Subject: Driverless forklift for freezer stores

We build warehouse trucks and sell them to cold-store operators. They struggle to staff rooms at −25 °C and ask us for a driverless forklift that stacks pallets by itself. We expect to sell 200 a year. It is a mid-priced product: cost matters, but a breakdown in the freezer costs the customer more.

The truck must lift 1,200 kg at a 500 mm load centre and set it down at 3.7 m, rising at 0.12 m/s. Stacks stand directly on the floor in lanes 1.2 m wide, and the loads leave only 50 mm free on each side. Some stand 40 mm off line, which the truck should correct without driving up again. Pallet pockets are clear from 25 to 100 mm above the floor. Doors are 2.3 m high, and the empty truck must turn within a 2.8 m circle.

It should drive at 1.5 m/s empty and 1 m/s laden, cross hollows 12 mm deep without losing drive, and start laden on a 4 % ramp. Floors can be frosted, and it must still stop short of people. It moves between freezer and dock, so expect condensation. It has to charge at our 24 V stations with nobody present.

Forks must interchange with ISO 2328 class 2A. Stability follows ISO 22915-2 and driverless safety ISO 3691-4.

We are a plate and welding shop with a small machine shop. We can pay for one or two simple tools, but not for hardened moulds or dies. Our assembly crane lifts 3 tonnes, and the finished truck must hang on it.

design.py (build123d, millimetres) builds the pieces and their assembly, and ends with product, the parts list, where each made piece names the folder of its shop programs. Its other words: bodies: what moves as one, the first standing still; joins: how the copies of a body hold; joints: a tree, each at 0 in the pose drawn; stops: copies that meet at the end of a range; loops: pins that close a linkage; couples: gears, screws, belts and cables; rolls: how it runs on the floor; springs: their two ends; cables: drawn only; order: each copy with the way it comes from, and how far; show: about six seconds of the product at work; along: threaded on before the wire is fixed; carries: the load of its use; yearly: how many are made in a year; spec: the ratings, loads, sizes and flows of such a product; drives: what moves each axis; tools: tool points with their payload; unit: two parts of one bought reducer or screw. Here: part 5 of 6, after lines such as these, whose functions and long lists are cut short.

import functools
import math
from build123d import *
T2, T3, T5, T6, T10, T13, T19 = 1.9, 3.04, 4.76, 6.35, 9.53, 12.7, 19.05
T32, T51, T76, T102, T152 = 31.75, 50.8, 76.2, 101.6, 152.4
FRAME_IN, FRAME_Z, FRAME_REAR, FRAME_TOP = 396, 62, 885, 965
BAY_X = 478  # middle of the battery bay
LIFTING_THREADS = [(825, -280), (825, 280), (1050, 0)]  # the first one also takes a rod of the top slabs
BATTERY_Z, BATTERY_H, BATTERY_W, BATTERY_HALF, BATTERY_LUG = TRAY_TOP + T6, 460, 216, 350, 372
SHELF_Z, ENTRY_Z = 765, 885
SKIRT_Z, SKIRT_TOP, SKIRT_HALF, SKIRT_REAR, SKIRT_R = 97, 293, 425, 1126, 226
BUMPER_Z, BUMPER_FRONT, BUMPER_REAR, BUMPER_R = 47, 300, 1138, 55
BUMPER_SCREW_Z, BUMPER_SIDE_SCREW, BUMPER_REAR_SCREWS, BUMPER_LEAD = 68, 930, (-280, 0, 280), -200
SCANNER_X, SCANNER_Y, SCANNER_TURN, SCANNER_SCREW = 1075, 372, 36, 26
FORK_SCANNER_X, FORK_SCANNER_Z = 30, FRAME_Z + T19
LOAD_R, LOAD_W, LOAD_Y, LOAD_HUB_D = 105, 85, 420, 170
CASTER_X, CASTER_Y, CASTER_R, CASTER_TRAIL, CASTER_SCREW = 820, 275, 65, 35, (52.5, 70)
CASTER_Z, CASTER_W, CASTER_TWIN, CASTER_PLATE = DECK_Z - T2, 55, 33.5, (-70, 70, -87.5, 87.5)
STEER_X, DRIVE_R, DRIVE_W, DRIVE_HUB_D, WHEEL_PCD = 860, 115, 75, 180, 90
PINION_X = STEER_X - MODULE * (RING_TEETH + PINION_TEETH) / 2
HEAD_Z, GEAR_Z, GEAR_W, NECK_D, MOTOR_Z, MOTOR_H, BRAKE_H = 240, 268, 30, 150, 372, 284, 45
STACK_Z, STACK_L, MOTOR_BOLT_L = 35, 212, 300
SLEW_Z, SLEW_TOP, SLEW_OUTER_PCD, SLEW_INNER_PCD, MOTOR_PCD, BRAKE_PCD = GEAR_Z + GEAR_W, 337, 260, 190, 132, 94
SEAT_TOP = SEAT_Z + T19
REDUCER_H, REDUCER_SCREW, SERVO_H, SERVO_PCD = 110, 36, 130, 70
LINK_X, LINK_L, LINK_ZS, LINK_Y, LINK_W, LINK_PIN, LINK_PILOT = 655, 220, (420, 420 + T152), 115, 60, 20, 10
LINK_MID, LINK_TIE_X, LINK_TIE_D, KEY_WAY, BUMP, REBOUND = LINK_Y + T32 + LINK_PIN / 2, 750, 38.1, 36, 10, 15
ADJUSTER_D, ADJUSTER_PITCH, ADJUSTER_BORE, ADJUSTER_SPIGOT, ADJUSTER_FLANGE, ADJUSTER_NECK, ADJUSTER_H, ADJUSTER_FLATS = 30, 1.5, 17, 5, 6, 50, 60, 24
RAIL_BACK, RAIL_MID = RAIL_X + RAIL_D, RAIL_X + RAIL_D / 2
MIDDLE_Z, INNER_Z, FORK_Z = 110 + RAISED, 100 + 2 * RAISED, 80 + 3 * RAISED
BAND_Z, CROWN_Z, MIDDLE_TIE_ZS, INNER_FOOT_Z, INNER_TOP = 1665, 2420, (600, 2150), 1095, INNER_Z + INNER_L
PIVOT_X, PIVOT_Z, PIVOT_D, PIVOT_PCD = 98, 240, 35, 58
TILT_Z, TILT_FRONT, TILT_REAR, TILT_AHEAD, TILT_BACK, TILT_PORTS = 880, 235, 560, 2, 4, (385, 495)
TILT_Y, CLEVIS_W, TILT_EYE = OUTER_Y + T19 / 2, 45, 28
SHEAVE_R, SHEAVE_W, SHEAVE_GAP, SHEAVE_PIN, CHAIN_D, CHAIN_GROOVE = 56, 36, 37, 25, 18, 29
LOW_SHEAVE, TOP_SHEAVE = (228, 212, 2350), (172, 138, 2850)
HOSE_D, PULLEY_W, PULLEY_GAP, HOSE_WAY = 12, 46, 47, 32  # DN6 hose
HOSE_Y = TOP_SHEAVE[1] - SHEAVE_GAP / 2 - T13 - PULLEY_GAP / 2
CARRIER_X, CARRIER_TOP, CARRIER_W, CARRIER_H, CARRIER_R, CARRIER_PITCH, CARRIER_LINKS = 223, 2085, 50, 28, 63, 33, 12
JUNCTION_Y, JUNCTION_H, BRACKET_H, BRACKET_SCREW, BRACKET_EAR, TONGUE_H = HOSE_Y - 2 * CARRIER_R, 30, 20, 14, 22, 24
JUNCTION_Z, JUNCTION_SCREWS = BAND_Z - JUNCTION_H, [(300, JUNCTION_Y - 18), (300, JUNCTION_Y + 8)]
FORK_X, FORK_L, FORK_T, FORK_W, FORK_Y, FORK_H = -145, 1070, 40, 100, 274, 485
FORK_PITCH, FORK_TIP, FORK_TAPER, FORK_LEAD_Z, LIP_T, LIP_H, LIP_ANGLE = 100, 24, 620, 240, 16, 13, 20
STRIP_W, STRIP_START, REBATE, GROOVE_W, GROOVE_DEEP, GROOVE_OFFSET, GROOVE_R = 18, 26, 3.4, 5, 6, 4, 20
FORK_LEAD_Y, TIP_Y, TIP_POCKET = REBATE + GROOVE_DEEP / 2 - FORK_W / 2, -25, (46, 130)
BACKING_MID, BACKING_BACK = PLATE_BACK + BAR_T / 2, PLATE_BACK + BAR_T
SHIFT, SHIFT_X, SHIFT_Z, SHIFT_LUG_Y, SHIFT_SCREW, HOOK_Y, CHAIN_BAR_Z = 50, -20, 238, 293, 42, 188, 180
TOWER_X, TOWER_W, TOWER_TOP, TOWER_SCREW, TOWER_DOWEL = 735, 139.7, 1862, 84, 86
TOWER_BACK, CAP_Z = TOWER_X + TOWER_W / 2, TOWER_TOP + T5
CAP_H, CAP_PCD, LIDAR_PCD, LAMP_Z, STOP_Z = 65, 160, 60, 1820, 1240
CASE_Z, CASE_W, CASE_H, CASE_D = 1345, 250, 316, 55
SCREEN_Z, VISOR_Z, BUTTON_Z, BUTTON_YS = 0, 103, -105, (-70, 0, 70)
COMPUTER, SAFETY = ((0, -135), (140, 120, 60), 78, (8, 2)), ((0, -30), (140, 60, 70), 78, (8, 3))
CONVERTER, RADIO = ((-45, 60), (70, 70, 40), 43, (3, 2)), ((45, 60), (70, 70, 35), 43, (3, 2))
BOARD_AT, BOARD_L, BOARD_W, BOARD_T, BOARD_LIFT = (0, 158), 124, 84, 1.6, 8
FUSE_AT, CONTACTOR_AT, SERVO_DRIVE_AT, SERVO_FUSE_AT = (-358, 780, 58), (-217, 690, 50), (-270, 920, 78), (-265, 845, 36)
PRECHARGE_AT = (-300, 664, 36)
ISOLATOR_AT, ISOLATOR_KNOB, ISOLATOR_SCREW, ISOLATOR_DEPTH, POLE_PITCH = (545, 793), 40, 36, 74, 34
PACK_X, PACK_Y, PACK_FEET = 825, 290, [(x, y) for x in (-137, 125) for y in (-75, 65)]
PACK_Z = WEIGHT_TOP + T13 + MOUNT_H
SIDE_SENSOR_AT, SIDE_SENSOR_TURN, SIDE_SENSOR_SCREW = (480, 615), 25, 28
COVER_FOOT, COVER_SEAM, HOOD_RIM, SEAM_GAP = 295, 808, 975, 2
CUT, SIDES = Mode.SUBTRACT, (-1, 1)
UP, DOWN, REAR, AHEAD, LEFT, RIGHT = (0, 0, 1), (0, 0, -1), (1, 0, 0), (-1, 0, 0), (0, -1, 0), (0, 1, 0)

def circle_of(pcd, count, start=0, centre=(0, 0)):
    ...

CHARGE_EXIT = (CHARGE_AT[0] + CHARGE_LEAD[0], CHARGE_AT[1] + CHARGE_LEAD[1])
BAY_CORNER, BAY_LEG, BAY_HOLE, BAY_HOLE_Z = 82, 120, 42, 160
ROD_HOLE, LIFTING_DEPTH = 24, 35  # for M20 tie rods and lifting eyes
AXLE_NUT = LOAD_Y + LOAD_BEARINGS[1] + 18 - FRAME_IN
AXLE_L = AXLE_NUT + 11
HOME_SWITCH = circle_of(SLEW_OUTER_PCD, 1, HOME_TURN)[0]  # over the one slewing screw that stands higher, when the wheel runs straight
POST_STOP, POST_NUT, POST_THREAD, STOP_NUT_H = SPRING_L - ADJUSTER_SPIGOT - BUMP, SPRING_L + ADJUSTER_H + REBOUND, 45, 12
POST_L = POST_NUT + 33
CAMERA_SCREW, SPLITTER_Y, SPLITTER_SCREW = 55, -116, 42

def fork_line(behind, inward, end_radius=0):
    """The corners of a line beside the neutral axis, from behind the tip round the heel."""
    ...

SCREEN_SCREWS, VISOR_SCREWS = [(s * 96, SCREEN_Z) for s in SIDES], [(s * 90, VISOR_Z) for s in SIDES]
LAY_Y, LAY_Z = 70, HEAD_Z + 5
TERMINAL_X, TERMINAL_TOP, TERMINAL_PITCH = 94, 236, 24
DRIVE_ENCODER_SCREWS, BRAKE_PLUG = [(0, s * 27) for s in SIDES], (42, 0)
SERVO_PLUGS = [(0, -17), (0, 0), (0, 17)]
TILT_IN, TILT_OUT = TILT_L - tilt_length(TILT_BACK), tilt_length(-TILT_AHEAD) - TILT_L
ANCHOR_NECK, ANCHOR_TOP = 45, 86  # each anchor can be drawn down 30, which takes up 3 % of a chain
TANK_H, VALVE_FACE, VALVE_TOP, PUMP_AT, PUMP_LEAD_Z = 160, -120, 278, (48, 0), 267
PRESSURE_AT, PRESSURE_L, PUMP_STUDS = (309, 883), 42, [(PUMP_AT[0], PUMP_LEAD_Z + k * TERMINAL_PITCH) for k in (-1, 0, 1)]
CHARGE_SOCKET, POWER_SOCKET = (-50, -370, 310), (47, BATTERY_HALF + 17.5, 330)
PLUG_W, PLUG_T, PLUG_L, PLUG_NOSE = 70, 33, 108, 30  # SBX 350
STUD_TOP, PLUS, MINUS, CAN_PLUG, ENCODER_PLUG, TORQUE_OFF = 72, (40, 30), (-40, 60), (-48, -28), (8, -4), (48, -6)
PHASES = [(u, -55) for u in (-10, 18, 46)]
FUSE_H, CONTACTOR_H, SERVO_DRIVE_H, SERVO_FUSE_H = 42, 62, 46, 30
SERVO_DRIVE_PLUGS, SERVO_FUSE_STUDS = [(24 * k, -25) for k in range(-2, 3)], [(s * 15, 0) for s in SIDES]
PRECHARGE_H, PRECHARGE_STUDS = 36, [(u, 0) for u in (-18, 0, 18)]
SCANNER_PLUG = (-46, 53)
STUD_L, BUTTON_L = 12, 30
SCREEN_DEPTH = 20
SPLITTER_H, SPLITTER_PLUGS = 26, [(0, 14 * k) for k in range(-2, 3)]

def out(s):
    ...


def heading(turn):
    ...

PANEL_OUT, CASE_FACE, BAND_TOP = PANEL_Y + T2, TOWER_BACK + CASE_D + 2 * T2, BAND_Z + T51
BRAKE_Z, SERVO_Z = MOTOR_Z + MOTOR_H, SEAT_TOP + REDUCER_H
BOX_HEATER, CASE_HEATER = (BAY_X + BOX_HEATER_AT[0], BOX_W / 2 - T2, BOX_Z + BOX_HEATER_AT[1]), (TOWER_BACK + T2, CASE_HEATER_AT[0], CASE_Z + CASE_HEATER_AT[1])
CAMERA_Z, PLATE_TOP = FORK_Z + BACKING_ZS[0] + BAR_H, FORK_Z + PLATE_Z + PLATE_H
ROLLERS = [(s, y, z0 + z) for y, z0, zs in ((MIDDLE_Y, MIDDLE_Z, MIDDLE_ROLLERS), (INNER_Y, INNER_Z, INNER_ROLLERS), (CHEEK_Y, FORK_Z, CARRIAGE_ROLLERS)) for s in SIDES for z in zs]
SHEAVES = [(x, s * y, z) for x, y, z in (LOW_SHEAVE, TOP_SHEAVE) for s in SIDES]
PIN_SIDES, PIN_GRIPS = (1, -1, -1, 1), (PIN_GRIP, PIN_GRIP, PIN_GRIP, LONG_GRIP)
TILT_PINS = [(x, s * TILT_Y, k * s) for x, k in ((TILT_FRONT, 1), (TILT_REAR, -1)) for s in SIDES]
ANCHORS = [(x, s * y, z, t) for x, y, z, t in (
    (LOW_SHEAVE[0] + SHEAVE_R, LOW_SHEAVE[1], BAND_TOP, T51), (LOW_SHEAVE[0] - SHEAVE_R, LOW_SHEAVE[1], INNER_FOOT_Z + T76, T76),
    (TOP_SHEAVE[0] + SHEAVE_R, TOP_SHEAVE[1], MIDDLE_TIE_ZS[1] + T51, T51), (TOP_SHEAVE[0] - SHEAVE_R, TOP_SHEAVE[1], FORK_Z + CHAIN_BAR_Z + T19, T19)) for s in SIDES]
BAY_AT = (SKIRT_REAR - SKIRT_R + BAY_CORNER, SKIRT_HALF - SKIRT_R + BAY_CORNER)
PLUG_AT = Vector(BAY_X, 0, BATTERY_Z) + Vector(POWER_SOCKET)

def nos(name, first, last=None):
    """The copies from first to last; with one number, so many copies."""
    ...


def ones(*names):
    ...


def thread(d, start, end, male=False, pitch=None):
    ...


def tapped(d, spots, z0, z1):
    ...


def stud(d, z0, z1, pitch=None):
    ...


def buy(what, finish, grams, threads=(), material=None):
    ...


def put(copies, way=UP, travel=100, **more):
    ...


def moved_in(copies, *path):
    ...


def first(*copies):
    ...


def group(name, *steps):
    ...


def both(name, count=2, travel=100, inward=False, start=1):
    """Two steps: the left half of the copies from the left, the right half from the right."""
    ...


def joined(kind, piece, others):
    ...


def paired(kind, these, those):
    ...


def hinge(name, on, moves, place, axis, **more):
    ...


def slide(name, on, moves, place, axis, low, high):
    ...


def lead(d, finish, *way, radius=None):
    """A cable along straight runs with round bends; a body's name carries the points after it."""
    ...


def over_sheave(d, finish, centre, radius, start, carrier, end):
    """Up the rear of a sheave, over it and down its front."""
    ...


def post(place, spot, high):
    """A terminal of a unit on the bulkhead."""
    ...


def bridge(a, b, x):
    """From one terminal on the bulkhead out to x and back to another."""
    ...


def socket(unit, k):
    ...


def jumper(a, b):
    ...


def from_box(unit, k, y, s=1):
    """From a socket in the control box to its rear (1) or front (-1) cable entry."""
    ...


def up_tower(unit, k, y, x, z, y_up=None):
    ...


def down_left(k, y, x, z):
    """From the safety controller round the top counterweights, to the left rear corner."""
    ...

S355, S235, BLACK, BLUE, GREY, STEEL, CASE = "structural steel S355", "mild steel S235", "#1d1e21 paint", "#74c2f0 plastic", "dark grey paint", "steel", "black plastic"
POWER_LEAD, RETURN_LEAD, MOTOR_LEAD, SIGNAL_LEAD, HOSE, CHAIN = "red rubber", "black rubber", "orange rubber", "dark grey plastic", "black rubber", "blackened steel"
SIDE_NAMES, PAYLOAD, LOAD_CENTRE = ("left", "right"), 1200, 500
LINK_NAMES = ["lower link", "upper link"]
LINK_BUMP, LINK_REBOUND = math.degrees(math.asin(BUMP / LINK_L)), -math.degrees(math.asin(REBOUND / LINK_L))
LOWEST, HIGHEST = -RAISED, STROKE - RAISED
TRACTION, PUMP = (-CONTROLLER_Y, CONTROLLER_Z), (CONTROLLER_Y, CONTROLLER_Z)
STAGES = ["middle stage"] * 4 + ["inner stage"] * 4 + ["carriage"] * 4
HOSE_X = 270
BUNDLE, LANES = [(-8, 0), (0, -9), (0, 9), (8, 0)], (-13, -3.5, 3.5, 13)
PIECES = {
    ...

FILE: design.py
    "Main fuse": buy("fuse holder, 400 A main and 20 A control fuse", CASE, 250), "Steering fuse": buy("fuse holder, 40 A fuse", CASE, 60),
    "Contactor": buy("sealed contactor 24 V 500 A with mirror contact", CASE, 650), "Precharge relay": buy("precharge relay 24 V with 10 ohm resistor and 5 A fuse", CASE, 120),
    "Steering drive": buy("servo drive 24 V 50 A with safe torque off and CAN", CASE, 600),
    "Computer": buy("fanless industrial computer 24 V 40 W", "aluminium", 1200), "Safety controller": buy("safety controller 24 V 5 W with speed monitor and 8 A relay outputs", "yellow plastic", 400),
    "Converter": buy("isolated DC converter 24 V to 24 V 400 W with enable input", "aluminium", 350), "Radio": buy("radio client and network switch 24 V 6 W", CASE, 220),
    "Charging plate": buy("charging contact plate 24 V 100 A with pilot contact", "#17181a plastic", 900),
    "Heater": buy("self-adhesive heater mat 24 V 20 W with 5 C thermostat and thermal fuse", "orange rubber", 20),
    "Safety scanner": buy("heated safety laser scanner 24 V 8 W", CASE, 450, tapped(5, [(0, s * SCANNER_SCREW) for s in SIDES], 0, 10)),
    "Side sensor": buy("obstacle sensor 24 V 3 W with drip cowl", CASE, 280, tapped(5, [(s * SIDE_SENSOR_SCREW, 0) for s in SIDES], 0, 10)),
    "Lidar": buy("navigation lidar 24 V 12 W", CASE, 500, tapped(4, circle_of(LIDAR_PCD, 3), 0, 10)),
    "Line lamp": buy("red line lamp 24 V 5 W", "#e0201c plastic", 110, stud(12, 0, -STUD_L, 1)),
    "Antenna": buy("stub antenna 5 GHz", CASE, 20, stud(10, 0, -STUD_L, 1)), "Climate probe": buy("temperature and humidity probe 24 V", GREY, 90, stud(10, 0, -STUD_L, 1)),
    "Stop button": buy("emergency stop button 22 mm, two contacts, 24 V", "#8e1b1b plastic", 45, stud(22, 0, -BUTTON_L, 1)),
    "Reset button": buy("push button 22 mm, 24 V", STEEL, 30, stud(22, 0, -BUTTON_L, 1)), "Key switch": buy("key switch 22 mm, 24 V", STEEL, 50, stud(22, 0, -BUTTON_L, 1)),
    "Touch screen": buy("7 inch touch screen 24 V 6 W with speaker", "#3a1a22 plastic", 550, tapped(4, [(u, 0) for u, _ in SCREEN_SCREWS], 0, 7.5)),
    "Rear camera": buy("depth camera 24 V 5 W", CASE, 380, tapped(4, [(u, 0) for u, _ in VISOR_SCREWS], 0, 10)),
    "Pallet camera": buy("pallet camera 24 V 5 W", CASE, 180), "Load sensor": buy("laser distance sensor 24 V 2 W", GREY, 130, stud(12, 0, -T13)),
    "Tip sensor": buy("photoelectric fork tip sensor, smooth 12 mm barrel, 24 V 1 W, with test input and plug", STEEL, 25),
    "Sensor splitter": buy("sealed sensor splitter box, four ports, 24 V", CASE, 70),
    "Height encoder": buy("draw-wire encoder 2000 mm, 24 V", GREY, 400), "Fork encoder": buy("draw-wire encoder 5000 mm, 24 V", GREY, 900), "Inclinometer": buy("two-channel inclinometer 24 V", CASE, 80)}
PIECES["Stub axle"]["threads"] = stud(40, AXLE_L, AXLE_NUT - 1, 1.5)
PIECES["Spring post"]["threads"] = stud(12, POST_L, POST_L - POST_THREAD)
PIECES["Spring adjuster"]["threads"] = stud(ADJUSTER_D, ADJUSTER_NECK, ADJUSTER_FLANGE + 3, ADJUSTER_PITCH)
PIECES["Spring lug"]["threads"] = [thread(ADJUSTER_D, (0, 0, 0), (0, 0, T19), pitch=ADJUSTER_PITCH)]
PIECES["Rear counterweight"]["threads"] = tapped(20, [(x - STEER_X, y) for x, y in LIFTING_THREADS], T152, T152 - LIFTING_DEPTH)

ROLLER_PARTS, PIN_PARTS = ("Roller stub", "Roller shim", "Roller inner ring", "Thrust plug"), ("Sheave bearing inner", "Keeper screw", "Sheave washer", "Sheave nut")
BODIES = {
    "frame": ones("Bulkhead"),
    **{f"{s} load wheel": [f"Load hub-{k}", f"Load tyre-{k}", f"Hub cap-{k}", *nos("Wheel bearing outer", 2 * k - 1, 2 * k)] for k, s in enumerate(SIDE_NAMES, 1)},
    **{f"{s} caster": [f"Caster fork-{k}"] for k, s in enumerate(SIDE_NAMES, 1)},
    **{f"caster wheel {k}": [f"Caster wheel-{k}"] for k in range(1, 5)},
    **{name: [f"Link tie-{k}", *nos("Link", 2 * k - 1, 2 * k), *nos("Link bush", 4 * k - 3, 4 * k)] for k, name in enumerate(LINK_NAMES, 1)},
    "seat": [*ones("Seat plate", "Slewing inner ring", "Reducer housing", "Steering stator", "Steering encoder", "Home switch"), *nos("Seat cheek", 2), *nos("Spring post", 2), *nos("Droop nut", 2),
             *nos("Post nut", 2), *nos("Link screw", 5, 8), *nos("Seat screw", 6), *nos("Reducer screw", 4), *nos("Servo screw", 4),
             *nos("Splash post", 4), *nos("Splash plate", 2), *nos("Splash screw", 4), *nos("Stop post", 2), *nos("Seat dowel", 2)],
    "turret": [*ones("Ring gear", "Slewing outer ring", "Gearbox housing", "Drive stator", "Brake magnet", "Drive encoder", "Home spacer"), *nos("Slewing screw", 6), *nos("Gearbox screw", 4), *nos("Motor screw", 4),
               *nos("Brake screw", 3), *nos("Encoder screw", 2), "Stop lug-1", *nos("Stop lug screw", 2)],
    "drive wheel": [*ones("Drive hub", "Drive tyre", "Gearbox output"), *nos("Wheel screw", 5)],
    "layshaft": ones("Gearbox layshaft"),
    "drive rotor": ones("Drive rotor", "Gearbox input", "Brake disc"),
    "pinion": ones("Pinion", "Reducer output", "Pinion washer", "Pinion screw"),
    "steering rotor": ones("Steering rotor", "Reducer input"),
    "outer mast": [*nos("Outer rail", 2), *ones("Mast foot", "Mast band", "Height encoder", "Fork encoder", "Inclinometer", "Hose junction", "Carrier bracket"), *nos("Mast sensor screw", 6),
                   *nos("Link bush", 9, 10), *nos("Junction screw", 2), *nos("Bracket screw", 2),
                   *(c for name in ("Band gusset", "Tilt lug", "Pivot boss", "Pivot bush", "Lift barrel", "Ram foot screw", "Ram shim", "Ram ear screw", "Chain anchor", "Anchor nut", "Anchor locknut") for c in nos(name, 2))],
    "middle stage": [*ones("Middle crown", "Wire screw", "Carrier trough", "Carrier strand", "Stage stop"), *(c for name in ("Low hanger", "Sheave spacer", *ROLLER_PARTS) for c in nos(name, 4)),
                     *(c for name in ("Middle rail", "Middle tie", "Lift rod", "Ram head screw", "Sheave pin", "Stage stop screw", "Strand screw", *PIN_PARTS) for c in nos(name, 2)),
                     *(c for name in ("Chain anchor", "Anchor nut", "Anchor locknut") for c in nos(name, 5, 6))],
    "inner stage": [*ones("Inner foot", "Inner crown", "Long sheave pin"), "Sheave pin-3", *nos("Inner rail", 2), *nos("Top hanger", 5),
                    *(c for name in ("Sheave spacer", *ROLLER_PARTS) for c in nos(name, 5, 8)),
                    *(c for name in (*PIN_PARTS, "Chain anchor", "Anchor nut", "Anchor locknut") for c in nos(name, 3, 4))],
    "carriage": [*ones("Chain bar", "Shift barrel"), "Wire screw-2", *nos("Liner screw", 6), *(c for name in ROLLER_PARTS for c in nos(name, 9, 12)),
                 *(c for name in ("Carriage cheek", "Slide bar", "Slide liner", "Shift screw") for c in nos(name, 2)), *(c for name in ("Chain anchor", "Anchor nut", "Anchor locknut") for c in nos(name, 7, 8))],
    "fork frame": [*ones("Fork plate", "Shift lug", "Shift rod", "Shift sleeve", "Shift nut", "Pallet camera", "Sensor splitter", "Backrest hoop", "Backrest rail", "Backrest wire"),
                   *nos("Shift hook", 4), *nos("Backrest bar", 5), *nos("Backrest screw", 8), *nos("Strip screw", 12),
                   *(c for name in ("Backing bar", "Shift washer", "Fork", "Fork strip", "Tip sensor", "Tip screw", "Fork latch", "Camera screw", "Splitter screw", "Backrest post", "Load sensor") for c in nos(name, 2))],
    **{f"{s} tilt barrel": [f"Tilt barrel-{k}", *(f"Tilt {name}-{k + 2}" for name in ("screw", "washer", "nut"))] for k, s in enumerate(SIDE_NAMES, 1)},
    **{f"{s} tilt rod": [f"Tilt {name}-{k}" for name in ("rod", "screw", "washer", "nut")] for k, s in enumerate(SIDE_NAMES, 1)},
    **{f"roller {k}": [f"Roller-{k}"] for k in range(1, 13)},
    **{f"sheave {k}": [f"Sheave-{k}", f"Sheave bearing outer-{k}", f"Sheave circlip-{k}"] for k in range(1, 5)},
    "hose pulley": ones("Hose pulley")}

# Welds are MAG, made in jigs before painting. Fillets have a leg of 0.7 x the thinner wall, 8 at most; the shift hooks are butt welded, and stubs and posts plug welded.
# Stub axles and lifting bosses: the 8 x 45 degree bevel is filled flush from inside, and a 6 fillet runs round the shoulder outside.
# Inner crown: an 8 fillet round each rail's section, inside and outside; beside the tongue it is a sealing run, dressed flush.
# Mast foot, middle ties and upper slide bar: the bevels are filled, and an 8 fillet runs over them; the welds are dressed flush under the rams and on the inside of the ties' legs.
# Slide bars: the fillet across each cheek's edge is 5, clear of the liner.
# The plug welds of the roller stubs are dressed flush, as the thrust plugs slide over them.
JOINS = [
    *(j for k in (1, 2) for j in joined("weld", f"Side plate-{k}", [*ones("Front wall", "Bulkhead", "Floor plate", "Deck", "Scanner plate", "Scanner beam"), f"Leg plate-{k}", f"Wheel guard-{k}",
                                                                   f"Stub axle-{k}", *nos("Panel boss", 5 * k - 4, 5 * k), *nos("Lifting boss", 2 * k - 1, 2 * k)])),
    *joined("weld", "Bulkhead-1", [*ones("Floor plate", "Deck", "Control shelf", "Tower shelf"), *nos("Link bracket", 2), *nos("Spring lug", 2), *nos("Shelf gusset", 2), *nos("Tilt boss", 2)]),
    *joined("weld", "Front wall-1", ones("Floor plate", "Control shelf")), *joined("weld", "Tower shelf-1", nos("Shelf gusset", 2)),
    *joined("weld", "Scanner plate-1", ones("Skirt", "Bumper rail") + nos("Scanner bay", 2)), *joined("weld", "Deck-1", nos("Scanner bay", 2)),
    *joined("weld", "Bumper rail-1", nos("Leg plate", 2)),
    *joined("weld", "Seat plate-1", nos("Seat cheek", 2) + nos("Spring post", 2) + nos("Stop post", 2)), *paired("weld", nos("Link", 4), sorted(nos("Link tie", 2) * 2)),
    *(j for k in (1, 2) for j in joined("weld", f"Outer rail-{k}", [*ones("Mast foot", "Mast band"), f"Band gusset-{k}", f"Tilt lug-{k}", f"Pivot boss-{k}"])),
    *joined("weld", "Mast band-1", nos("Band gusset", 2)),
    *(j for k in (1, 2) for j in joined("weld", f"Middle rail-{k}", [*nos("Middle tie", 2), "Middle crown-1", *nos("Roller stub", 2 * k - 1, 2 * k)])), *joined("weld", "Carrier trough-1", nos("Middle tie", 2)),
    *(j for k in (1, 2) for j in joined("weld", f"Inner rail-{k}", [*ones("Inner foot", "Inner crown"), *nos("Roller stub", 2 * k + 3, 2 * k + 4)])),
    *joined("weld", "Middle crown-1", nos("Low hanger", 4)), *joined("weld", "Inner crown-1", nos("Top hanger", 5)),
    *(j for k in (1, 2) for j in joined("weld", f"Carriage cheek-{k}", ["Chain bar-1", *nos("Slide bar", 2), *nos("Roller stub", 2 * k + 7, 2 * k + 8)])),
    *joined("weld", "Fork plate-1", [*nos("Backing bar", 2), "Shift lug-1"]), *joined("weld", "Backing bar-2", nos("Shift hook", 2)), *joined("weld", "Backing bar-1", nos("Shift hook", 3, 4)),
    *joined("weld", "Backrest hoop-1", [*nos("Backrest post", 2), "Backrest rail-1", *nos("Backrest bar", 5)]),
    *joined("weld", "Backrest rail-1", nos("Backrest post", 2) + nos("Backrest bar", 5)), *joined("weld", "Backrest wire-1", nos("Backrest bar", 5)),
    *joined("weld", "Tower tube-1", ones("Tower flange", "Tower head")),
    *paired("press", nos("Load tyre", 2) + nos("Hub cap", 2), nos("Load hub", 2) * 2), ["Drive tyre-1", "Drive hub-1", "press"],
    *paired("press", nos("Wheel bearing outer", 4), sorted(nos("Load hub", 2) * 2)), *paired("press", nos("Wheel bearing inner", 4), sorted(nos("Stub axle", 2) * 2)),
    *paired("press", nos("Link bush", 12), sorted(nos("Link", 4) * 2) + nos("Tilt lug", 2) + nos("Tilt boss", 2)), *paired("press", nos("Pivot bush", 2), nos("Pivot boss", 2)),
    *paired("press", nos("Sheave bearing outer", 4), nos("Sheave", 4)), *paired("snap", nos("Sheave circlip", 4), nos("Sheave", 4)), ["Battery plug-1", "Battery-1", "snap"],
    *paired("press", nos("Roller inner ring", 12), nos("Roller stub", 12)), *paired("press", nos("Thrust plug", 12), nos("Roller inner ring", 12)), ["Rating plate-1", "Left panel-1", "glue"],
    *joined("press", "Tower shelf-1", nos("Tower dowel", 2)), *joined("press", "Seat plate-1", nos("Seat dowel", 2)), *joined("press", "Control box-1", nos("Standoff", 4) + nos("Unit nut", 8)),
    *joined("press", "Left panel-1", nos("Clinch nut", 4)), *joined("snap", "Control box-1", nos("Cable entry", 2)), ["Grommet-1", "Scanner bay-1", "snap"], ["Charge grommet-1", "Left panel-1", "snap"],
    *paired("glue", ones("Lid gasket", "Case gasket") + nos("Heater", 2), ones("Box lid", "Case back", "Control box", "Case back")),
    *joined("snap", "Bulkhead-1", ones("Signal window guard", "Battery window guard", "Hose window guard")), ["Mast window guard-1", "Front wall-1", "snap"]]

JOINTS = [
    hinge("suspension", "frame", "lower link", (LINK_X, -LINK_MID, LINK_ZS[0]), LEFT, range=[LINK_REBOUND, LINK_BUMP], holds_by="load"),
    hinge("seat pivot", "lower link", "seat", (LINK_X + LINK_L, -LINK_MID, LINK_ZS[0]), LEFT),
    hinge("upper link", "frame", "upper link", (LINK_X, -LINK_MID, LINK_ZS[1]), LEFT, range=[LINK_REBOUND, LINK_BUMP]),
    hinge("steer", "seat", "turret", (STEER_X, 0, SLEW_Z + 20), UP, range=[-90, 90]),
    hinge("pinion", "seat", "pinion", (PINION_X, 0, SEAT_TOP), UP),
    hinge("steering rotor", "seat", "steering rotor", (PINION_X, 0, SERVO_Z), UP),
    hinge("drive", "turret", "drive wheel", (STEER_X, 0, DRIVE_R), RIGHT),
    hinge("layshaft", "turret", "layshaft", (STEER_X, LAY_Y, LAY_Z), UP),
    hinge("drive rotor", "turret", "drive rotor", (STEER_X, 0, MOTOR_Z), UP),
    *(j for name, s in zip(SIDE_NAMES, SIDES) for j in (
        hinge(f"{name} load wheel", "frame", f"{name} load wheel", (0, s * (LOAD_Y + LOAD_W / 2), LOAD_R), RIGHT),
        hinge(f"{name} caster", "frame", f"{name} caster", (CASTER_X, s * CASTER_Y, CASTER_Z - 27), UP),
        hinge(f"{name} tilt barrel", "frame", f"{name} tilt barrel", (TILT_REAR, s * TILT_Y, TILT_Z), RIGHT),
        slide(f"{name} tilt rod", f"{name} tilt barrel", f"{name} tilt rod", (TILT_REAR - 165, s * TILT_Y, TILT_Z), AHEAD, -TILT_IN, TILT_OUT))),
    *(hinge(f"caster wheel {k}", f"{name} caster", f"caster wheel {k}", (CASTER_X + CASTER_TRAIL, s * CASTER_Y + twin * CASTER_TWIN, CASTER_R), RIGHT)
      for k, (name, s, twin) in enumerate(((name, s, twin) for name, s in zip(SIDE_NAMES, SIDES) for twin in SIDES), 1)),
    hinge("tilt", "frame", "outer mast", (PIVOT_X, 0, PIVOT_Z), RIGHT, range=[-TILT_AHEAD, TILT_BACK]),
    slide("lift", "outer mast", "middle stage", (RAIL_MID, 0, MIDDLE_Z), UP, LOWEST, HIGHEST),
    slide("inner lift", "middle stage", "inner stage", (RAIL_MID, 0, INNER_Z), UP, LOWEST, HIGHEST),
    slide("carriage lift", "inner stage", "carriage", (RAIL_MID, 0, FORK_Z), UP, LOWEST, HIGHEST),
    slide("side shift", "carriage", "fork frame", (SHIFT_X, 0, FORK_Z + SHIFT_Z), RIGHT, -SHIFT, SHIFT),
    *(hinge(f"roller {k}", stage, f"roller {k}", (RAIL_MID, s * (y + 17), z), RIGHT) for k, (stage, (s, y, z)) in enumerate(zip(STAGES, ROLLERS), 1)),
    *(hinge(f"sheave {k}", stage, f"sheave {k}", place, RIGHT) for k, (stage, place) in enumerate(zip(STAGES[2:], SHEAVES), 1)),
    hinge("hose pulley", "inner stage", "hose pulley", (TOP_SHEAVE[0], HOSE_Y, TOP_SHEAVE[2]), RIGHT)]


def rollers_on(start):
    return [put(copies, out(ROLLERS[k - 1][0]), 40) for k in range(start, start + 4) for copies in ([f"Roller inner ring-{k}", f"Roller-{k}"], f"Roller shim-{k}", f"Thrust plug-{k}")]


def pins_locked(*pins):
    return [put(f"{name}-{k}", out(s * PIN_SIDES[k - 1]), travel) for k in pins for name, s, travel in (("Keeper screw", 1, 20), ("Sheave washer", -1, 30), ("Sheave nut", -1, 25))]


def clevis_pinned(*pins):
    return [put(f"Tilt {name}-{k}", out(s * TILT_PINS[k - 1][2]), travel) for k in pins for name, s, travel in (("screw", 1, 70), ("washer", -1, 25), ("nut", -1, 25))]


def anchors_in(start):
    return [step for k in (start, start + 1) for step in (
        group(f"anchor {k}", first(f"Chain anchor-{k}"), put(f"Anchor locknut-{k}", DOWN, 120)), put(f"@anchor {k}", UP, 110), put(f"Anchor nut-{k}", DOWN, 90))]


def sheave_in(k, way):
    return [group(f"sheave {k}", first(f"Sheave-{k}"), put([f"Sheave bearing inner-{k}", f"Sheave bearing outer-{k}"], RIGHT, 40), put(f"Sheave circlip-{k}", RIGHT, 20),
                  *both("Sheave spacer", 2, 20, start=2 * k - 1)), put(f"@sheave {k}", way, 130)]


def load_wheel(k, s):
    return [group(f"load wheel {k}", first(f"Load hub-{k}"), put(f"Load tyre-{k}", out(s), 90), put([f"Wheel bearing inner-{2 * k - 1}", f"Wheel bearing outer-{2 * k - 1}"], out(-s), 40),
                  put(f"Bearing spacer-{k}", out(s), 70), put([f"Wheel bearing inner-{2 * k}", f"Wheel bearing outer-{2 * k}"], out(s), 50)),
            put(f"@load wheel {k}", out(s), 100), put(f"Axle locknut-{k}", out(s), 40), put(f"Hub cap-{k}", out(s), 30)]


def side_panel_on(k, s, name, *more):
    return [group(name, first(f"{name}-1"), put(f"Side sensor-{k}", out(s), 20), put(nos("Side sensor screw", 2 * k - 1, 2 * k), out(-s), 20), *more), put(f"@{name}", out(s), 60)]


ORDER = [
    first("Floor plate-1"), put("Front wall-1", AHEAD, 30), put("Bulkhead-1", REAR, 30), put("Control shelf-1", UP, 260), put("Deck-1", REAR, 30),
    put(nos("Spring lug", 2), REAR, 30), put(nos("Link bracket", 2), REAR, 30), put(nos("Shelf gusset", 2), REAR, 30), put("Tower shelf-1", UP, 30), put(nos("Tilt boss", 2), AHEAD, 30),
    *both("Side plate", 2, 30), put("Scanner beam-1", DOWN, 30), *both("Stub axle", 2, 30), *both("Lifting boss", 4, 30), *both("Leg plate", 2, 30), *both("Wheel guard", 2, 30), *both("Panel boss", 10, 30),
    put("Scanner plate-1", REAR, 30), put(nos("Scanner bay", 2), REAR, 200), put("Skirt-1", REAR, 260), put("Bumper rail-1", DOWN, 60),
    put(ones("Signal window guard", "Battery window guard", "Hose window guard"), REAR, 30), put("Mast window guard-1", AHEAD, 20), *both("Link bush", 2, 25, True, 11),
    put("Grommet-1", LEFT, 15), put("Bumper-1", REAR, 860), *both("Bumper screw", 2, 20, True), put(nos("Bumper screw", 3, 5), AHEAD, 20),
    put("Safety scanner-1", heading(-SCANNER_TURN), 130), put("Safety scanner-2", heading(SCANNER_TURN), 130), put("Safety scanner-3", UP, 30),
    put(nos("Scanner screw", 4) + nos("Beam screw", 2), DOWN, 30),
    *load_wheel(1, -1), *load_wheel(2, 1),
    put(nos("Caster shim", 2), DOWN, 200), *(put([f"Caster plate-{k}", f"Caster fork-{k}", *nos("Caster wheel", 2 * k - 1, 2 * k)], DOWN, 200) for k in (1, 2)), put(nos("Caster screw", 8), DOWN, 200),

    group("seat", first("Seat plate-1"), put(nos("Seat cheek", 2), UP, 30), put(nos("Spring post", 2), UP, 30), put(nos("Stop post", 2), DOWN, 30), put(nos("Seat dowel", 2), DOWN, 20)),
    group("drive wheel", first("Drive hub-1"), put("Drive tyre-1", LEFT, 80)),
    group("pinion drive", first(*ones("Reducer housing", "Reducer output", "Reducer input"))),
    group("drive unit",
          first(*ones("Gearbox housing", "Gearbox output", "Gearbox layshaft", "Gearbox input")), put("Ring gear-1", UP, 120), put(nos("Gearbox screw", 4), DOWN, 60),
          put("Stop lug-1", REAR, 70), put(nos("Stop lug screw", 2), DOWN, 30),
          put(ones("Slewing inner ring", "Slewing outer ring"), UP, 90), put("Home spacer-1", UP, 20), put(nos("Slewing screw", 6), UP, 60), put("@seat", UP, 120), put(nos("Seat screw", 6), UP, 50),
          put("@drive wheel", LEFT, 160), put(nos("Wheel screw", 5), LEFT, 50), put("@pinion drive", UP, 110), put(nos("Reducer screw", 4), UP, 40),
          put("Pinion-1", DOWN, 50), put("Pinion washer-1", DOWN, 20), put("Pinion screw-1", DOWN, 30),
          put(nos("Splash post", 4), DOWN, 20), *both("Splash plate", 2, 180), put(nos("Splash screw", 4), DOWN, 20),
          put(ones("Steering stator", "Steering rotor", "Steering encoder"), UP, 50), put(nos("Servo screw", 4), UP, 30), put("Home switch-1", UP, 40),
          put(ones("Drive stator", "Drive rotor"), UP, 60), put(nos("Motor screw", 4), UP, MOTOR_BOLT_L + 10), put(ones("Brake magnet", "Brake disc"), UP, 80), put(nos("Brake screw", 3), UP, 70),
          put("Drive encoder-1", UP, 30), put(nos("Encoder screw", 2), UP, 20), put(nos("Spring", 2), UP, 170)),
    put(nos("Spring adjuster", 2), DOWN, 70), put(nos("Adjuster locknut", 2), UP, 40),
    put("@drive unit", DOWN, 760), *(moved_in(nos(name, 2), (0, 0, 200), (600, 0, 0)) for name in ("Droop nut", "Post nut")),
    *(step for k, name in enumerate(LINK_NAMES, 1) for step in (
        group(name, first(f"Link tie-{k}"), *both("Link", 2, 20, start=2 * k - 1), *both("Link bush", 4, 25, start=4 * k - 3)), moved_in(f"@{name}", (0, 0, 800 - LINK_ZS[k - 1]), (600, 0, 0)))),
    *both("Link screw", 4, 60), *both("Link screw", 4, 60, start=5),
    *(put(name, UP, 900) for name in nos("Lower counterweight", 2) + nos("Rear counterweight", 2)), put("Pump tray-1", UP, 450),
    *(moved_in(name, (0, 0, 200), (0, 900, 0)) for name in (*nos("Front counterweight", 2), "Battery tray-1")), put(nos("Tray bolt", 2), UP, 200),
    moved_in(nos("Battery runner", 2), (0, 0, 2), (0, 900, 0)), put(nos("Runner screw", 6) + nos("Runner sleeve", 4), UP, 30), put(nos("Battery stop screw", 2), UP, 30),
    moved_in(nos("Motor controller", 2), (20, 0, 0), (0, 0, 80), (600, 0, 0)), moved_in(nos("Controller screw", 8), (90, 0, 0), (0, 0, 80), (600, 0, 0)),
    put(ones("Main fuse", "Contactor", "Steering drive", "Steering fuse", "Precharge relay"), REAR, 20), put(nos("Switchgear screw", 10), REAR, 20),
    *(moved_in(name, (0, 0, 5), (400, 0, 0)) for name in nos("Top counterweight", 2)), put(nos("Tie rod", 3) + ones("Long tie rod", "Top rod"), UP, 800),
    put(nos("Deck nut", 4), DOWN, 170), put(nos("Tie washer", 5), UP, 60), put(nos("Tie nut", 5), UP, 60),
    put(nos("Rubber mount", 8), UP, 20), group("power pack", first("Oil tank-1"), put("Pump block-1", UP, 30), put("Valve block-1", UP, 60), put("Pump motor-1", UP, 100),
                                               put(nos("Pump screw", 4) + nos("Valve screw", 2), UP, 200), put("Pressure sensor-1", AHEAD, 20)),
    put("@power pack", UP, 450), put(nos("Pack screw", 4), UP, 450), put("Hose clamp-1", REAR, 20), put(nos("Clamp screw", 2), REAR, 30),
    moved_in("Isolator-1", (0, -80, 0), (0, 0, 10), (0, -80, 0), (0, 0, 300)), put(nos("Isolator screw", 2), RIGHT, 40),

    group("carriage", first("Chain bar-1"), *both("Carriage cheek", 2, 30), put(nos("Slide bar", 2), AHEAD, 60), *both("Roller stub", 4, 20, start=9), *rollers_on(9),
          put("Slide liner-1", DOWN, 40), put("Slide liner-2", UP, 40), put(nos("Liner screw", 3), DOWN, 20), put(nos("Liner screw", 4, 6), UP, 20), *anchors_in(7), put("Wire screw-2", DOWN, 20),
          moved_in(ones("Shift barrel", "Shift rod"), (0, -172, 0), (-80, 0, 0)), put(nos("Shift screw", 2), LEFT, 40), put("Shift washer-1", RIGHT, 60), put("Shift sleeve-1", RIGHT, 60),
          group("fork frame", first("Fork plate-1"), put(nos("Backing bar", 2), REAR, 30), put(nos("Shift hook", 4), REAR, 30), put("Shift lug-1", REAR, 30),
                put(ones("Pallet camera", "Sensor splitter"), REAR, 40), put(nos("Camera screw", 2) + nos("Splitter screw", 2), UP, 20)),
          put("@fork frame", RIGHT, 680), put("Shift washer-2", RIGHT, 40), put("Shift nut-1", RIGHT, 30)),
    group("inner stage", first("Inner foot-1"), put(nos("Inner rail", 2), AHEAD, 30), put("Inner crown-1", UP, 30), *(put(name, DOWN, 30) for name in nos("Top hanger", 5)),
          *both("Roller stub", 4, 20, start=5), *rollers_on(5), *sheave_in(3, DOWN), *sheave_in(4, DOWN), put("Hose pulley-1", DOWN, 130),
          put("Sheave pin-3", LEFT, 100), put("Long sheave pin-1", RIGHT, 150), *pins_locked(3, 4),
          *anchors_in(3), put("@carriage", DOWN, 1060)),
    group("middle stage", first(*nos("Middle tie", 2)), put(nos("Middle rail", 2), AHEAD, 30), put("Middle crown-1", REAR, 130), *(put(name, DOWN, 60) for name in nos("Low hanger", 4)),
          put("Carrier trough-1", REAR, 70), *both("Roller stub", 4, 20), *rollers_on(1), put("Carrier strand-1", LEFT, 50), put(nos("Strand screw", 2), RIGHT, 20), put("Wire screw-1", DOWN, 20), *anchors_in(5)),
    group("mast", first("Mast foot-1"), put(nos("Outer rail", 2), AHEAD, 130), put("Mast band-1", REAR, 130), *both("Band gusset", 2, 30), *both("Tilt lug", 2, 30), *both("Pivot boss", 2, 30),
          *both("Pivot bush", 2, 50), *both("Link bush", 2, 25, start=9), *(moved_in([f"Lift barrel-{k}", f"Lift rod-{k}"], (0, 0, 2), (0, -s * 120, 0)) for k, s in enumerate(SIDES, 1)),
          put(nos("Ram foot screw", 2), DOWN, 60), put(nos("Ram shim", 2), REAR, 30), put(nos("Ram ear screw", 2), UP, 40), *anchors_in(1),
          put(ones("Height encoder", "Fork encoder", "Inclinometer"), UP, 20), put(nos("Mast sensor screw", 6), UP, 20),
          put("@middle stage", UP, 1900), put(nos("Ram head screw", 2), UP, 80), put("@inner stage", UP, 1450), put("Stage stop-1", REAR, 120), put(nos("Stage stop screw", 2), UP, 80),
          put("Hose junction-1", REAR, 160), put(nos("Junction screw", 2), DOWN, 50), put("Carrier bracket-1", DOWN, 20), put(nos("Bracket screw", 2), DOWN, 30),
          *sheave_in(1, REAR), *sheave_in(2, REAR), *both("Sheave pin", 2, 100, True), *pins_locked(1, 2),
          *(put([f"Tilt barrel-{k}", f"Tilt rod-{k}"], REAR, 60) for k in (1, 2)), *clevis_pinned(1, 2)),
    put("@mast", UP, 1000), put(nos("Pivot shim", 2), UP, 90), *both("Pivot pin", 2, 80), *both("Pivot screw", 6, 40), *both("Pivot nipple", 2, 12), *clevis_pinned(3, 4),
    *both("Fork", 2, 130), put(nos("Fork latch", 2), UP, 60), put(nos("Tip sensor", 2), AHEAD, 50), put(nos("Fork strip", 2), LEFT, 20), put(nos("Strip screw", 12) + nos("Tip screw", 2), LEFT, 25),
    group("backrest", first("Backrest rail-1"), put(nos("Backrest bar", 5), UP, 30), put(nos("Backrest post", 2), DOWN, 30), put("Backrest hoop-1", AHEAD, 30), put("Backrest wire-1", REAR, 30),
          *both("Load sensor", 2, 20)),
    put("@backrest", UP, 480), *both("Backrest screw", 8, 40),

    group("lid", first("Box lid-1"), put("Lid gasket-1", DOWN, 30)),
    group("control box", first("Control box-1"), put(nos("Standoff", 4) + nos("Unit nut", 8), DOWN, 20), put("Cable entry-1", AHEAD, 20), put("Cable entry-2", REAR, 20), put("Heater-1", LEFT, 20),
          put(ones("Computer", "Safety controller", "Converter", "Radio", "Valve board"), UP, 140), put(nos("Unit screw", 8) + nos("Board screw", 4), UP, 140)),
    put("@control box", UP, 260), put(nos("Box post", 4), UP, 140), put("@lid", UP, 130), put(nos("Lid washer", 4), UP, 20), put(nos("Lid screw", 4), UP, 20),
    group("lidar", first("Lidar cap-1"), put("Lidar-1", UP, 20), put(nos("Lidar screw", 3), DOWN, 70)),
    group("operator panel", first("Panel case-1"), put(["Touch screen-1", "Rear camera-1", "Stop button-3", "Reset button-1", "Key switch-1"], REAR, 40), put(nos("Screen screw", 4) + nos("Button nut", 3), AHEAD, 70)),
    group("tower", first("Tower tube-1"), put("Tower flange-1", DOWN, 20), put("Tower head-1", UP, 20),
          *both("Line lamp", 2, 20), put("Line lamp-3", REAR, 20), *both("Stop button", 2, 40), put("Antenna-1", UP, 20), put("Climate probe-1", DOWN, 20),
          put("@lidar", UP, 20), put(nos("Cap screw", 4), UP, 60), *both("Tower cover", 2, 20), *both("Tower cover screw", 8, 20)),
    put(nos("Tower dowel", 2), UP, 30), put("@tower", UP, 30), put(nos("Tower screw", 4), UP, 30),
    group("case back", first("Case back-1"), put(["Case gasket-1", "Heater-2"], REAR, 20)), put("@case back", REAR, 20), put(nos("Case spacer", 4), REAR, 20), put("@operator panel", REAR, 70), put(nos("Case screw", 4), REAR, 20),
    moved_in("Battery-1", (0, 0, 1), (0, 900, 0)), put(nos("Battery screw", 2), UP, 30), moved_in("Battery plug-1", (0, 0, PLUG_NOSE + 5), (0, 100, 0)),
    put("Hatch-1", REAR, 20), put(nos("Hatch screw", 4), REAR, 20), *both("Cover buffer", 6, 20),
    {**moved_in("Hood-1", (-65, 0, 0), (0, 900, 0)), "turn": {"at": [COVER_SEAM - SEAM_GAP, 0, 1200], "axis": list(RIGHT), "angle": 60}},  # it is swung up clear of the mast's hoses
    put("Rear cover-1", REAR, 340), put(nos("Cover sleeve", 2), REAR, 20), put(nos("Cover screw", 2), REAR, 20),
    *both("Flank screw", 2, 20), *both("Panel spacer", 4, 20),
    *side_panel_on(1, -1, "Left panel", put(nos("Clinch nut", 4) + ones("Charge grommet"), RIGHT, 20), put(ones("Charging plate", "Rating plate"), LEFT, 20), put(nos("Charging screw", 4), LEFT, 30)), *side_panel_on(2, 1, "Right panel"), *both("Panel screw", 14, 30), *both("Lifting plug", 4, 25)]

BATTERY_PLUS, BATTERY_CAN, BATTERY_MINUS = [tuple(PLUG_AT + Vector(k * POLE_PITCH / 2, 0, PLUG_L - PLUG_NOSE)) for k in (-1, 0, 1)]
ISOLATOR_IN, ISOLATOR_OUT = [(ISOLATOR_AT[0] + u, FRAME_IN - ISOLATOR_DEPTH + 4, ISOLATOR_AT[1] + v) for u, v in ((-POLE_PITCH / 2 - 8, 0), (POLE_PITCH / 2, -8))]
SLACK_X, SLACK_Y, SLACK_Z = 400, 285, 715  # the plus lead's loop, which lets the plug be drawn up and swung clear of the battery
CROSSING_Z = 740  # the battery leads cross the bay under the shelf
LOOP_Z = JUNCTION_Z - BRACKET_H - HIGHEST / 2  # the middle of the energy chain's loop, which rises half as fast as the middle stage
FUSE_IN, FUSE_TAP, FUSE_OUT = [post(FUSE_AT, (0, v), FUSE_H) for v in (30, 0, -30)]
CONTACTOR_IN, CONTACTOR_COIL, CONTACTOR_OUT = [post(CONTACTOR_AT, (0, v), CONTACTOR_H) for v in (-22, 0, 22)]

PRECHARGE_POSTS = [post(PRECHARGE_AT, spot, PRECHARGE_H) for spot in PRECHARGE_STUDS]
SERVO_SUPPLY, SERVO_ENCODER, SERVO_PHASES, SERVO_CAN, SERVO_TORQUE_OFF = [post(SERVO_DRIVE_AT, spot, SERVO_DRIVE_H) for spot in SERVO_DRIVE_PLUGS]
SERVO_FUSE_OUT, SERVO_FUSE_IN = [post(SERVO_FUSE_AT, spot, SERVO_FUSE_H) for spot in SERVO_FUSE_STUDS]
SERVO_TOP, BRAKE_TOP, CASE_INSIDE = SERVO_Z + SERVO_H + 38, BRAKE_Z + BRAKE_H, CASE_FACE - BUTTON_L
CHARGE_POINT = (BAY_X + CHARGE_SOCKET[0], CHARGE_SOCKET[1], BATTERY_Z + CHARGE_SOCKET[2])
INLET_PLUS, INLET_MINUS, ENABLE, OUTLETS = 2, 5, 4, (0, 1, 3)  # the converter's sockets
STOP_Y, LAMP_Y = TOWER_W / 2 - BUTTON_L, TOWER_W / 2 - STUD_L
FORK_SCANNER_PLUG = (FORK_SCANNER_X - SCANNER_PLUG[0], 0, FORK_SCANNER_Z + SCANNER_PLUG[1])


def scanner_plug(s):
    return tuple(Vector(SCANNER_X, s * SCANNER_Y, SKIRT_Z + SCANNER_PLUG[1]) + Vector(heading(s * SCANNER_TURN)) * SCANNER_PLUG[0])


def traction(spot):
    return post(TRACTION, spot, STUD_TOP)


def pump(spot):
    return post(PUMP, spot, STUD_TOP)


def heavy(finish, a, b, x):
    return lead(16, finish, *bridge(a, b, x), radius=50)


def to_turret(spot, z, top):
    """The slack loop that ends on top of the drive motor."""
    return ["turret", (STEER_X + spot[0], spot[1], z), (STEER_X + spot[0], spot[1], top)]


def charge_lead(d, finish, u, v):
    """From the charging plate in a slack loop to the battery's socket, so that the panel can be swung off and unplugged."""
    (x, z), (end, y, top) = CHARGE_EXIT, CHARGE_POINT
    return lead(d, finish, (x + u, -PANEL_OUT - 3, z + v), (x + u, y + v, z + v), (x + u, y + v, 330 - u), (end - u, y + v, 330 - u), (end - u, y + v, top))


def to_splitter(k, z):
    y = SPLITTER_Y + SPLITTER_PLUGS[k][1]
    return [(BACKING_MID, y, FORK_Z + z), (BACKING_MID, y, CAMERA_Z + SPLITTER_H)]


def to_carrier(k, z):
    """From height z up the back of the outer mast into the junction block."""
    x, y = HOSE_X + BUNDLE[k][1], JUNCTION_Y + BUNDLE[k][0]
    return ["outer mast", (x, y, z), (x, y, JUNCTION_Z)]


def carrier_loop(d, finish, lane, start, end):
    """From height start under the junction block down round the hanging loop, and up to height end in the trough."""
    x = CARRIER_X + lane
    return lead(d, finish, "outer mast", (x, JUNCTION_Y, start), (x, JUNCTION_Y, LOOP_Z - CARRIER_R), (x, HOSE_Y, LOOP_Z - CARRIER_R), "middle stage", (x, HOSE_Y, end), radius=CARRIER_R)


def over_pulley(d, finish, k, drop, *way):
    """From the junction block through the energy chain and the middle tie, over the hose pulley and down to the height drop on the carriage."""
    (x, _, z), (u, v), lane, radius = TOP_SHEAVE, BUNDLE[k], LANES[k], SHEAVE_R - (HOSE_D - d) / 2
    rising = carrier_loop(d, finish, lane, JUNCTION_Z, CARRIER_TOP + TONGUE_H)["through"] + [["middle stage", [CARRIER_X + u, HOSE_Y + v, MIDDLE_TIE_ZS[1] + up], list(UP)] for up in (0, T51)]
    falling = lead(d, finish, "carriage", (x - radius, HOSE_Y + lane, FORK_Z + 330), (x - radius, HOSE_Y + lane, FORK_Z + drop), *way)
    return over_sheave(d, finish, (x, HOSE_Y + lane, z), radius, rising, "inner stage", falling["through"])


def tip_lead(s):
    """From the plug in a fork's pocket along its groove, and through the fork plate to the splitter."""
    groove = [*fork_line(TIP_POCKET[1] - 18, GROOVE_OFFSET), (FORK_T / 2 - GROOVE_OFFSET, FORK_LEAD_Z), (BACKING_MID + 14 - FORK_X, FORK_LEAD_Z)]
    way = [*((x - FORK_L, TIP_Y, -FORK_TIP / 2) for x in (TIP_POCKET[0], TIP_POCKET[0] + 40)), *((x, FORK_LEAD_Y, z) for x, z, *_ in groove)]
    return lead(4, RETURN_LEAD, "fork frame", *(Vector(FORK_X, s * FORK_Y, FORK_Z) + Vector(p) for p in way), *to_splitter(2 + 2 * s, FORK_LEAD_Z), radius=GROOVE_R)


def anchor_end(body, k, way):
    x, y, z, _ = ANCHORS[k]
    return [[body, [x, y, z + ANCHOR_TOP], list(way)]]


# Rails
#   24 V, 400 A: battery > plug > isolator > main fuse > contactor > traction controller (88 A, 245 A peak) and pump controller (160 A): 270 A with the steering, 455 A for seconds;
#   70 mm2 both ways, and three leads of 35 mm2 to each motor. The precharge relay fills the drives' capacitors before the contactor closes.
#   24 V, 40 A: contactor > steering fuse > steering drive (20 A, 50 A peak); 10 mm2 both ways.
#   24 V, 100 A: charging plate > battery, 25 mm2 both ways; the battery switches the plate on only while the pilot contact is made.
#   24 V, 16 A, isolated: control fuse > converter > computer, safety controller, radio, valve board and two heaters. They feed their own sensors. The key switch enables the converter.
#   24 V, 5 A: converter > valve board > line lamps and climate probe, which stay on in a stop. The valve coils are fed from the board through three relay outputs
#   of the safety controller: one for all six coils, and behind it one for lowering and one for forward tilt.
# Drivers and inputs
#   Traction controller: drive motor and the drive encoder's first output, by slack loops to the turret. Pump controller: pump motor.
#   Steering drive: steering motor and its encoder's first channel. All three share the CAN bus with computer and valve board.
#   Computer: battery (charge, cell temperatures, warnings), lidar, touch screen, side sensors. Radio: antenna, rear camera, and by the energy chain the
#   pallet camera, which passes on the shift cylinder's sensor.
#   Safety controller, inputs: three scanners, bumper, three stop buttons in series, reset button, drive encoder, steering encoder, home switch, both draw wires,
#   inclinometer, lift pressure, the contactor's mirror contact, and by the energy chain the tip sensors and the load sensors, which see the pallet home.
#   Safety controller, outputs: safe torque off of the three drives, brake, contactor, precharge relay, all valves, lowering and forward tilt.
# What the safety controller enforces
#   A scanner or tip sensor shuts all poppet valves and brakes the truck by its motor, then takes the torque off and closes the brake; the contactor stays shut.
#   A stop button or the bumper also opens the contactor. If the mirror contact shows a welded contactor, nothing starts again.
#   Fields follow speed and steering angle. Speed: 1.5 m/s empty, 1 m/s laden, and 0.3 m/s with the forks above 0.5 m, or when they lead and lie low before their scanner.
#   No lifting with more than 1200 kg, no forward tilt laden above 1.5 m, and no lowering once the forks lag behind three times the ram's stroke (a slack chain).
#   Each lock leaves the opposite move free: lifting is barred by the pump's torque off, lowering and forward tilt by their own relays.
# Signal leads have several cores and keyed plugs. Ties and clips are left out
CABLES = [
    lead(16, POWER_LEAD, BATTERY_PLUS, (*BATTERY_PLUS[:2], SLACK_Z), (SLACK_X, BATTERY_PLUS[1], SLACK_Z), (SLACK_X, SLACK_Y, ISOLATOR_IN[2]), ISOLATOR_IN, radius=50),
    lead(16, POWER_LEAD, ISOLATOR_OUT, (520, 255, CROSSING_Z), *bridge((520, -288, CROSSING_Z), FUSE_IN, 712), radius=50),
    lead(16, RETURN_LEAD, BATTERY_MINUS, (*BATTERY_MINUS[:2], CROSSING_Z), *bridge((BATTERY_MINUS[0], -270, CROSSING_Z), traction(MINUS), 742), radius=50),
    heavy(POWER_LEAD, FUSE_OUT, CONTACTOR_IN, 745), heavy(POWER_LEAD, CONTACTOR_OUT, traction(PLUS), 742), heavy(POWER_LEAD, traction(PLUS), pump(PLUS), 742),
    heavy(RETURN_LEAD, traction(MINUS), pump(MINUS), 742),
    *(lead(4, finish, *bridge(a, b, 696)) for finish, a, b in zip((POWER_LEAD, SIGNAL_LEAD, POWER_LEAD), PRECHARGE_POSTS, (CONTACTOR_OUT, CONTACTOR_COIL, CONTACTOR_IN))),
    lead(7, POWER_LEAD, *bridge(CONTACTOR_OUT, SERVO_FUSE_IN, 708)), lead(7, POWER_LEAD, *bridge(SERVO_FUSE_OUT, SERVO_SUPPLY, 690)), lead(7, RETURN_LEAD, *bridge(traction(MINUS), SERVO_SUPPLY, 720)),
    charge_lead(10, POWER_LEAD, -5.2, 0), charge_lead(10, RETURN_LEAD, 5.2, 0), charge_lead(4, SIGNAL_LEAD, 0, 9),
    # U, V and W of the drive motor and of the pump motor
    *(lead(12, MOTOR_LEAD, traction(spot), (770, *traction(spot)[1:]), (770, traction(spot)[1], 840), *to_turret((TERMINAL_X, k * TERMINAL_PITCH), 840, MOTOR_Z + TERMINAL_TOP)) for k, spot in enumerate(PHASES, -1)),
    *(lead(12, MOTOR_LEAD, pump(spot), (770, *pump(spot)[1:]), (770, pump(spot)[1], PACK_Z + z), (PACK_X + x, pump(spot)[1], PACK_Z + z), (PACK_X + x, PACK_Y - 68, PACK_Z + z)) for spot, (x, z) in zip(PHASES, PUMP_STUDS[::-1])),
    lead(5, SIGNAL_LEAD, traction(ENCODER_PLUG), (720, *traction(ENCODER_PLUG)[1:]), (750, -111, 715), (795, -111, 715), (795, -90, 780), *to_turret((0, -10), 780, BRAKE_TOP + 40)),
    lead(5, SIGNAL_LEAD, *from_box(SAFETY, 12, -37), (800, -37, ENTRY_Z), (800, -37, 810), *to_turret(BRAKE_PLUG, 810, BRAKE_TOP + 8)),
    lead(5, SIGNAL_LEAD, *from_box(SAFETY, 13, -32), (785, -32, ENTRY_Z), (785, -25, 790), *to_turret((0, 10), 790, BRAKE_TOP + 40)),
    *(lead(d, finish, "seat", (PINION_X, y, SERVO_TOP), "frame", (PINION_X, y, z), (x, -50, z), (x, *end[1:]), end)
      for d, finish, y, z, x, end in ((8, MOTOR_LEAD, SERVO_PLUGS[0][1], 835, 730, SERVO_PHASES), (5, SIGNAL_LEAD, SERVO_PLUGS[1][1], 850, 742, SERVO_ENCODER))),
    lead(5, SIGNAL_LEAD, *from_box(SAFETY, 14, 15), (PINION_X, 15, ENTRY_Z), "seat", (PINION_X, SERVO_PLUGS[2][1], SERVO_TOP)),
    # CAN bus
    lead(5, SIGNAL_LEAD, *from_box(COMPUTER, 15, 5), (722, 5, ENTRY_Z), (722, 5, 685), (722, *pump(CAN_PLUG)[1:]), pump(CAN_PLUG)),
    lead(5, SIGNAL_LEAD, *bridge(pump(CAN_PLUG), traction(CAN_PLUG), 708)), lead(5, SIGNAL_LEAD, *bridge(traction(CAN_PLUG), SERVO_CAN, 708)),
    lead(4, SIGNAL_LEAD, *from_box(COMPUTER, 7, 75), (588, 75, ENTRY_Z), (588, 220, 925), (588, 300, 925), (588, 300, 756), (*BATTERY_CAN[:2], 756), BATTERY_CAN),
    # safe torque off, and the contactor's coil and mirror contact
    lead(4, SIGNAL_LEAD, *from_box(SAFETY, 6, -27), (712, -27, ENTRY_Z), (712, -27, traction(TORQUE_OFF)[2]), (712, *traction(TORQUE_OFF)[1:]), traction(TORQUE_OFF)),
    lead(4, SIGNAL_LEAD, *from_box(SAFETY, 23, 48), (712, 48, ENTRY_Z), (712, 48, pump(TORQUE_OFF)[2]), (712, *pump(TORQUE_OFF)[1:]), pump(TORQUE_OFF)),
    lead(4, SIGNAL_LEAD, *from_box(SAFETY, 11, -64), (696, -64, ENTRY_Z), (696, *SERVO_TORQUE_OFF[1:]), SERVO_TORQUE_OFF),
    lead(5, SIGNAL_LEAD, *from_box(SAFETY, 7, -52), (758, -52, ENTRY_Z), (758, -160, ENTRY_Z), (758, *CONTACTOR_COIL[1:]), CONTACTOR_COIL),
    lead(6, POWER_LEAD, *from_box(CONVERTER, INLET_PLUS, -70), (685, -70, ENTRY_Z), (685, *FUSE_TAP[1:]), FUSE_TAP),
    lead(6, RETURN_LEAD, *from_box(CONVERTER, INLET_MINUS, -58), (712, -58, ENTRY_Z), (712, *traction(MINUS)[1:]), traction(MINUS)),
    lead(5, SIGNAL_LEAD, *down_left(5, -47, 779, 650), (*scanner_plug(-1)[:2], 650), scanner_plug(-1)),
    lead(5, SIGNAL_LEAD, *from_box(SAFETY, 22, 58), (680, 58, ENTRY_Z), (745, 178, 865), (985, 178, 705), (*scanner_plug(1)[:2], 645), scanner_plug(1)),
    lead(5, SIGNAL_LEAD, *from_box(SAFETY, 10, 50, -1), (326, 50, ENTRY_Z), (326, 50, 800), (339, 60, 700), (339, 388, 700), (339, 388, FORK_SCANNER_Z + 3), (-5, 388, FORK_SCANNER_Z + 3),
         (-5, 60, FORK_SCANNER_Z + 3), (FORK_SCANNER_PLUG[0], 45, FORK_SCANNER_Z + 3), (FORK_SCANNER_PLUG[0], 45, 152), (*FORK_SCANNER_PLUG[:2], 152), FORK_SCANNER_PLUG),
    lead(5, SIGNAL_LEAD, *down_left(4, -42, 787, 660), (BAY_AT[0] + BAY_HOLE, -358, 660), (BAY_AT[0] + BAY_HOLE, -358, BAY_HOLE_Z), (BAY_AT[0] + BAY_HOLE, BUMPER_LEAD, BAY_HOLE_Z),
         (BAY_AT[0] + BAY_HOLE, BUMPER_LEAD, BUMPER_SCREW_Z), (BUMPER_REAR + T5, BUMPER_LEAD, BUMPER_SCREW_Z)),
    lead(4, SIGNAL_LEAD, *from_box(SAFETY, 15, -22), (645, -22, ENTRY_Z), (645, -32, 670), (715, -48, 640), "seat", (715, -48, 495), (800, -98, 495), (935, -98, 495),
         (STEER_X + HOME_SWITCH[0], HOME_SWITCH[1], 495), (STEER_X + HOME_SWITCH[0], HOME_SWITCH[1], SEAT_TOP + 34)),
    lead(4, SIGNAL_LEAD, *from_box(SAFETY, 21, 70), (650, 70, ENTRY_Z), (650, 190, ENTRY_Z), (650, 225, 940), (650, PRESSURE_AT[0], 940), (650, *PRESSURE_AT), (PACK_X + VALVE_FACE + 8 - PRESSURE_L, *PRESSURE_AT)),
    lead(6, SIGNAL_LEAD, *from_box(BOARD_AT, 3, 64), (665, 64, ENTRY_Z), (665, 190, ENTRY_Z), (665, 215, 1005), (PACK_X - 62, PACK_Y - 9, 1005), (PACK_X - 62, PACK_Y - 9, PACK_Z + VALVE_TOP + 65)),
    *(jumper(socket(CONVERTER, k), socket(*unit)) for k, unit in zip(OUTLETS, ((COMPUTER, 0), (SAFETY, 0), (RADIO, 3)))),
    *(jumper(socket(*a), socket(*b)) for a, b in (((CONVERTER, OUTLETS[2]), (BOARD_AT, 0)), ((SAFETY, 20), (BOARD_AT, 5)), ((COMPUTER, 4), (RADIO, 1)), ((COMPUTER, 1), (SAFETY, 1)), ((COMPUTER, 14), (BOARD_AT, 1)))),
    lead(4, POWER_LEAD, socket(CONVERTER, OUTLETS[2]), (*socket(CONVERTER, OUTLETS[2])[:2], 860), (BOX_HEATER[0], 208, 860), (BOX_HEATER[0], 208, BOX_HEATER[2]), (BOX_HEATER[0], BOX_HEATER[1] - 8, BOX_HEATER[2])),
    lead(4, POWER_LEAD, *up_tower(CONVERTER, OUTLETS[1], -12, 778, CASE_Z + 36, -12), (795, -5, CASE_Z + 36), (828, -5, CASE_Z + 36), (828, *CASE_HEATER[1:]), (CASE_HEATER[0] + 8, *CASE_HEATER[1:])),
    lead(5, SIGNAL_LEAD, *up_tower(COMPUTER, 6, -17, TOWER_X + 8, CAP_Z + CAP_H, -6)),
    lead(5, SIGNAL_LEAD, *up_tower(COMPUTER, 5, -7, 765, CASE_Z + 26, -4), (CASE_FACE - SCREEN_DEPTH, -4, CASE_Z + 26)),
    lead(5, SIGNAL_LEAD, *up_tower(RADIO, 2, 10, 755, CASE_Z + 30, 4), (826, 4, CASE_Z + 30), (826, 0, CASE_Z + VISOR_Z), (CASE_FACE, 0, CASE_Z + VISOR_Z)),
    lead(5, SIGNAL_LEAD, *up_tower(SAFETY, 19, 0, TOWER_X - 4, STOP_Z - 4, -16), (TOWER_X - 4, -STOP_Y, STOP_Z - 4)),
    lead(5, SIGNAL_LEAD, (TOWER_X - 2, -STOP_Y, STOP_Z + 5), (TOWER_X - 2, STOP_Y, STOP_Z + 5)),
    lead(4, SIGNAL_LEAD, (TOWER_X + 3, STOP_Y, STOP_Z - 3), (TOWER_X + 3, 4, STOP_Z - 3), (820, 4, STOP_Z - 3), (816, BUTTON_YS[2], STOP_Z), (CASE_INSIDE, BUTTON_YS[2], STOP_Z)),
    lead(3, SIGNAL_LEAD, (CASE_INSIDE, BUTTON_YS[1], STOP_Z + 6), (821, BUTTON_YS[1], STOP_Z + 6), (821, BUTTON_YS[2], STOP_Z + 6), (CASE_INSIDE, BUTTON_YS[2], STOP_Z + 6)),
    lead(4, SIGNAL_LEAD, *up_tower(CONVERTER, ENABLE, 25, 775, STOP_Z, 12), (790, -5, STOP_Z), (818, -5, STOP_Z), (818, BUTTON_YS[0], STOP_Z), (CASE_INSIDE, BUTTON_YS[0], STOP_Z), radius=12),
    lead(5, SIGNAL_LEAD, *up_tower(BOARD_AT, 4, 20, TOWER_X - 18, 1700, 20), (TOWER_X, -25, 1760), (TOWER_X, -25, LAMP_Z), (TOWER_X, -LAMP_Y, LAMP_Z)),
    lead(4, SIGNAL_LEAD, (TOWER_X, -LAMP_Y, LAMP_Z + 2), (TOWER_X, LAMP_Y, LAMP_Z + 2)),
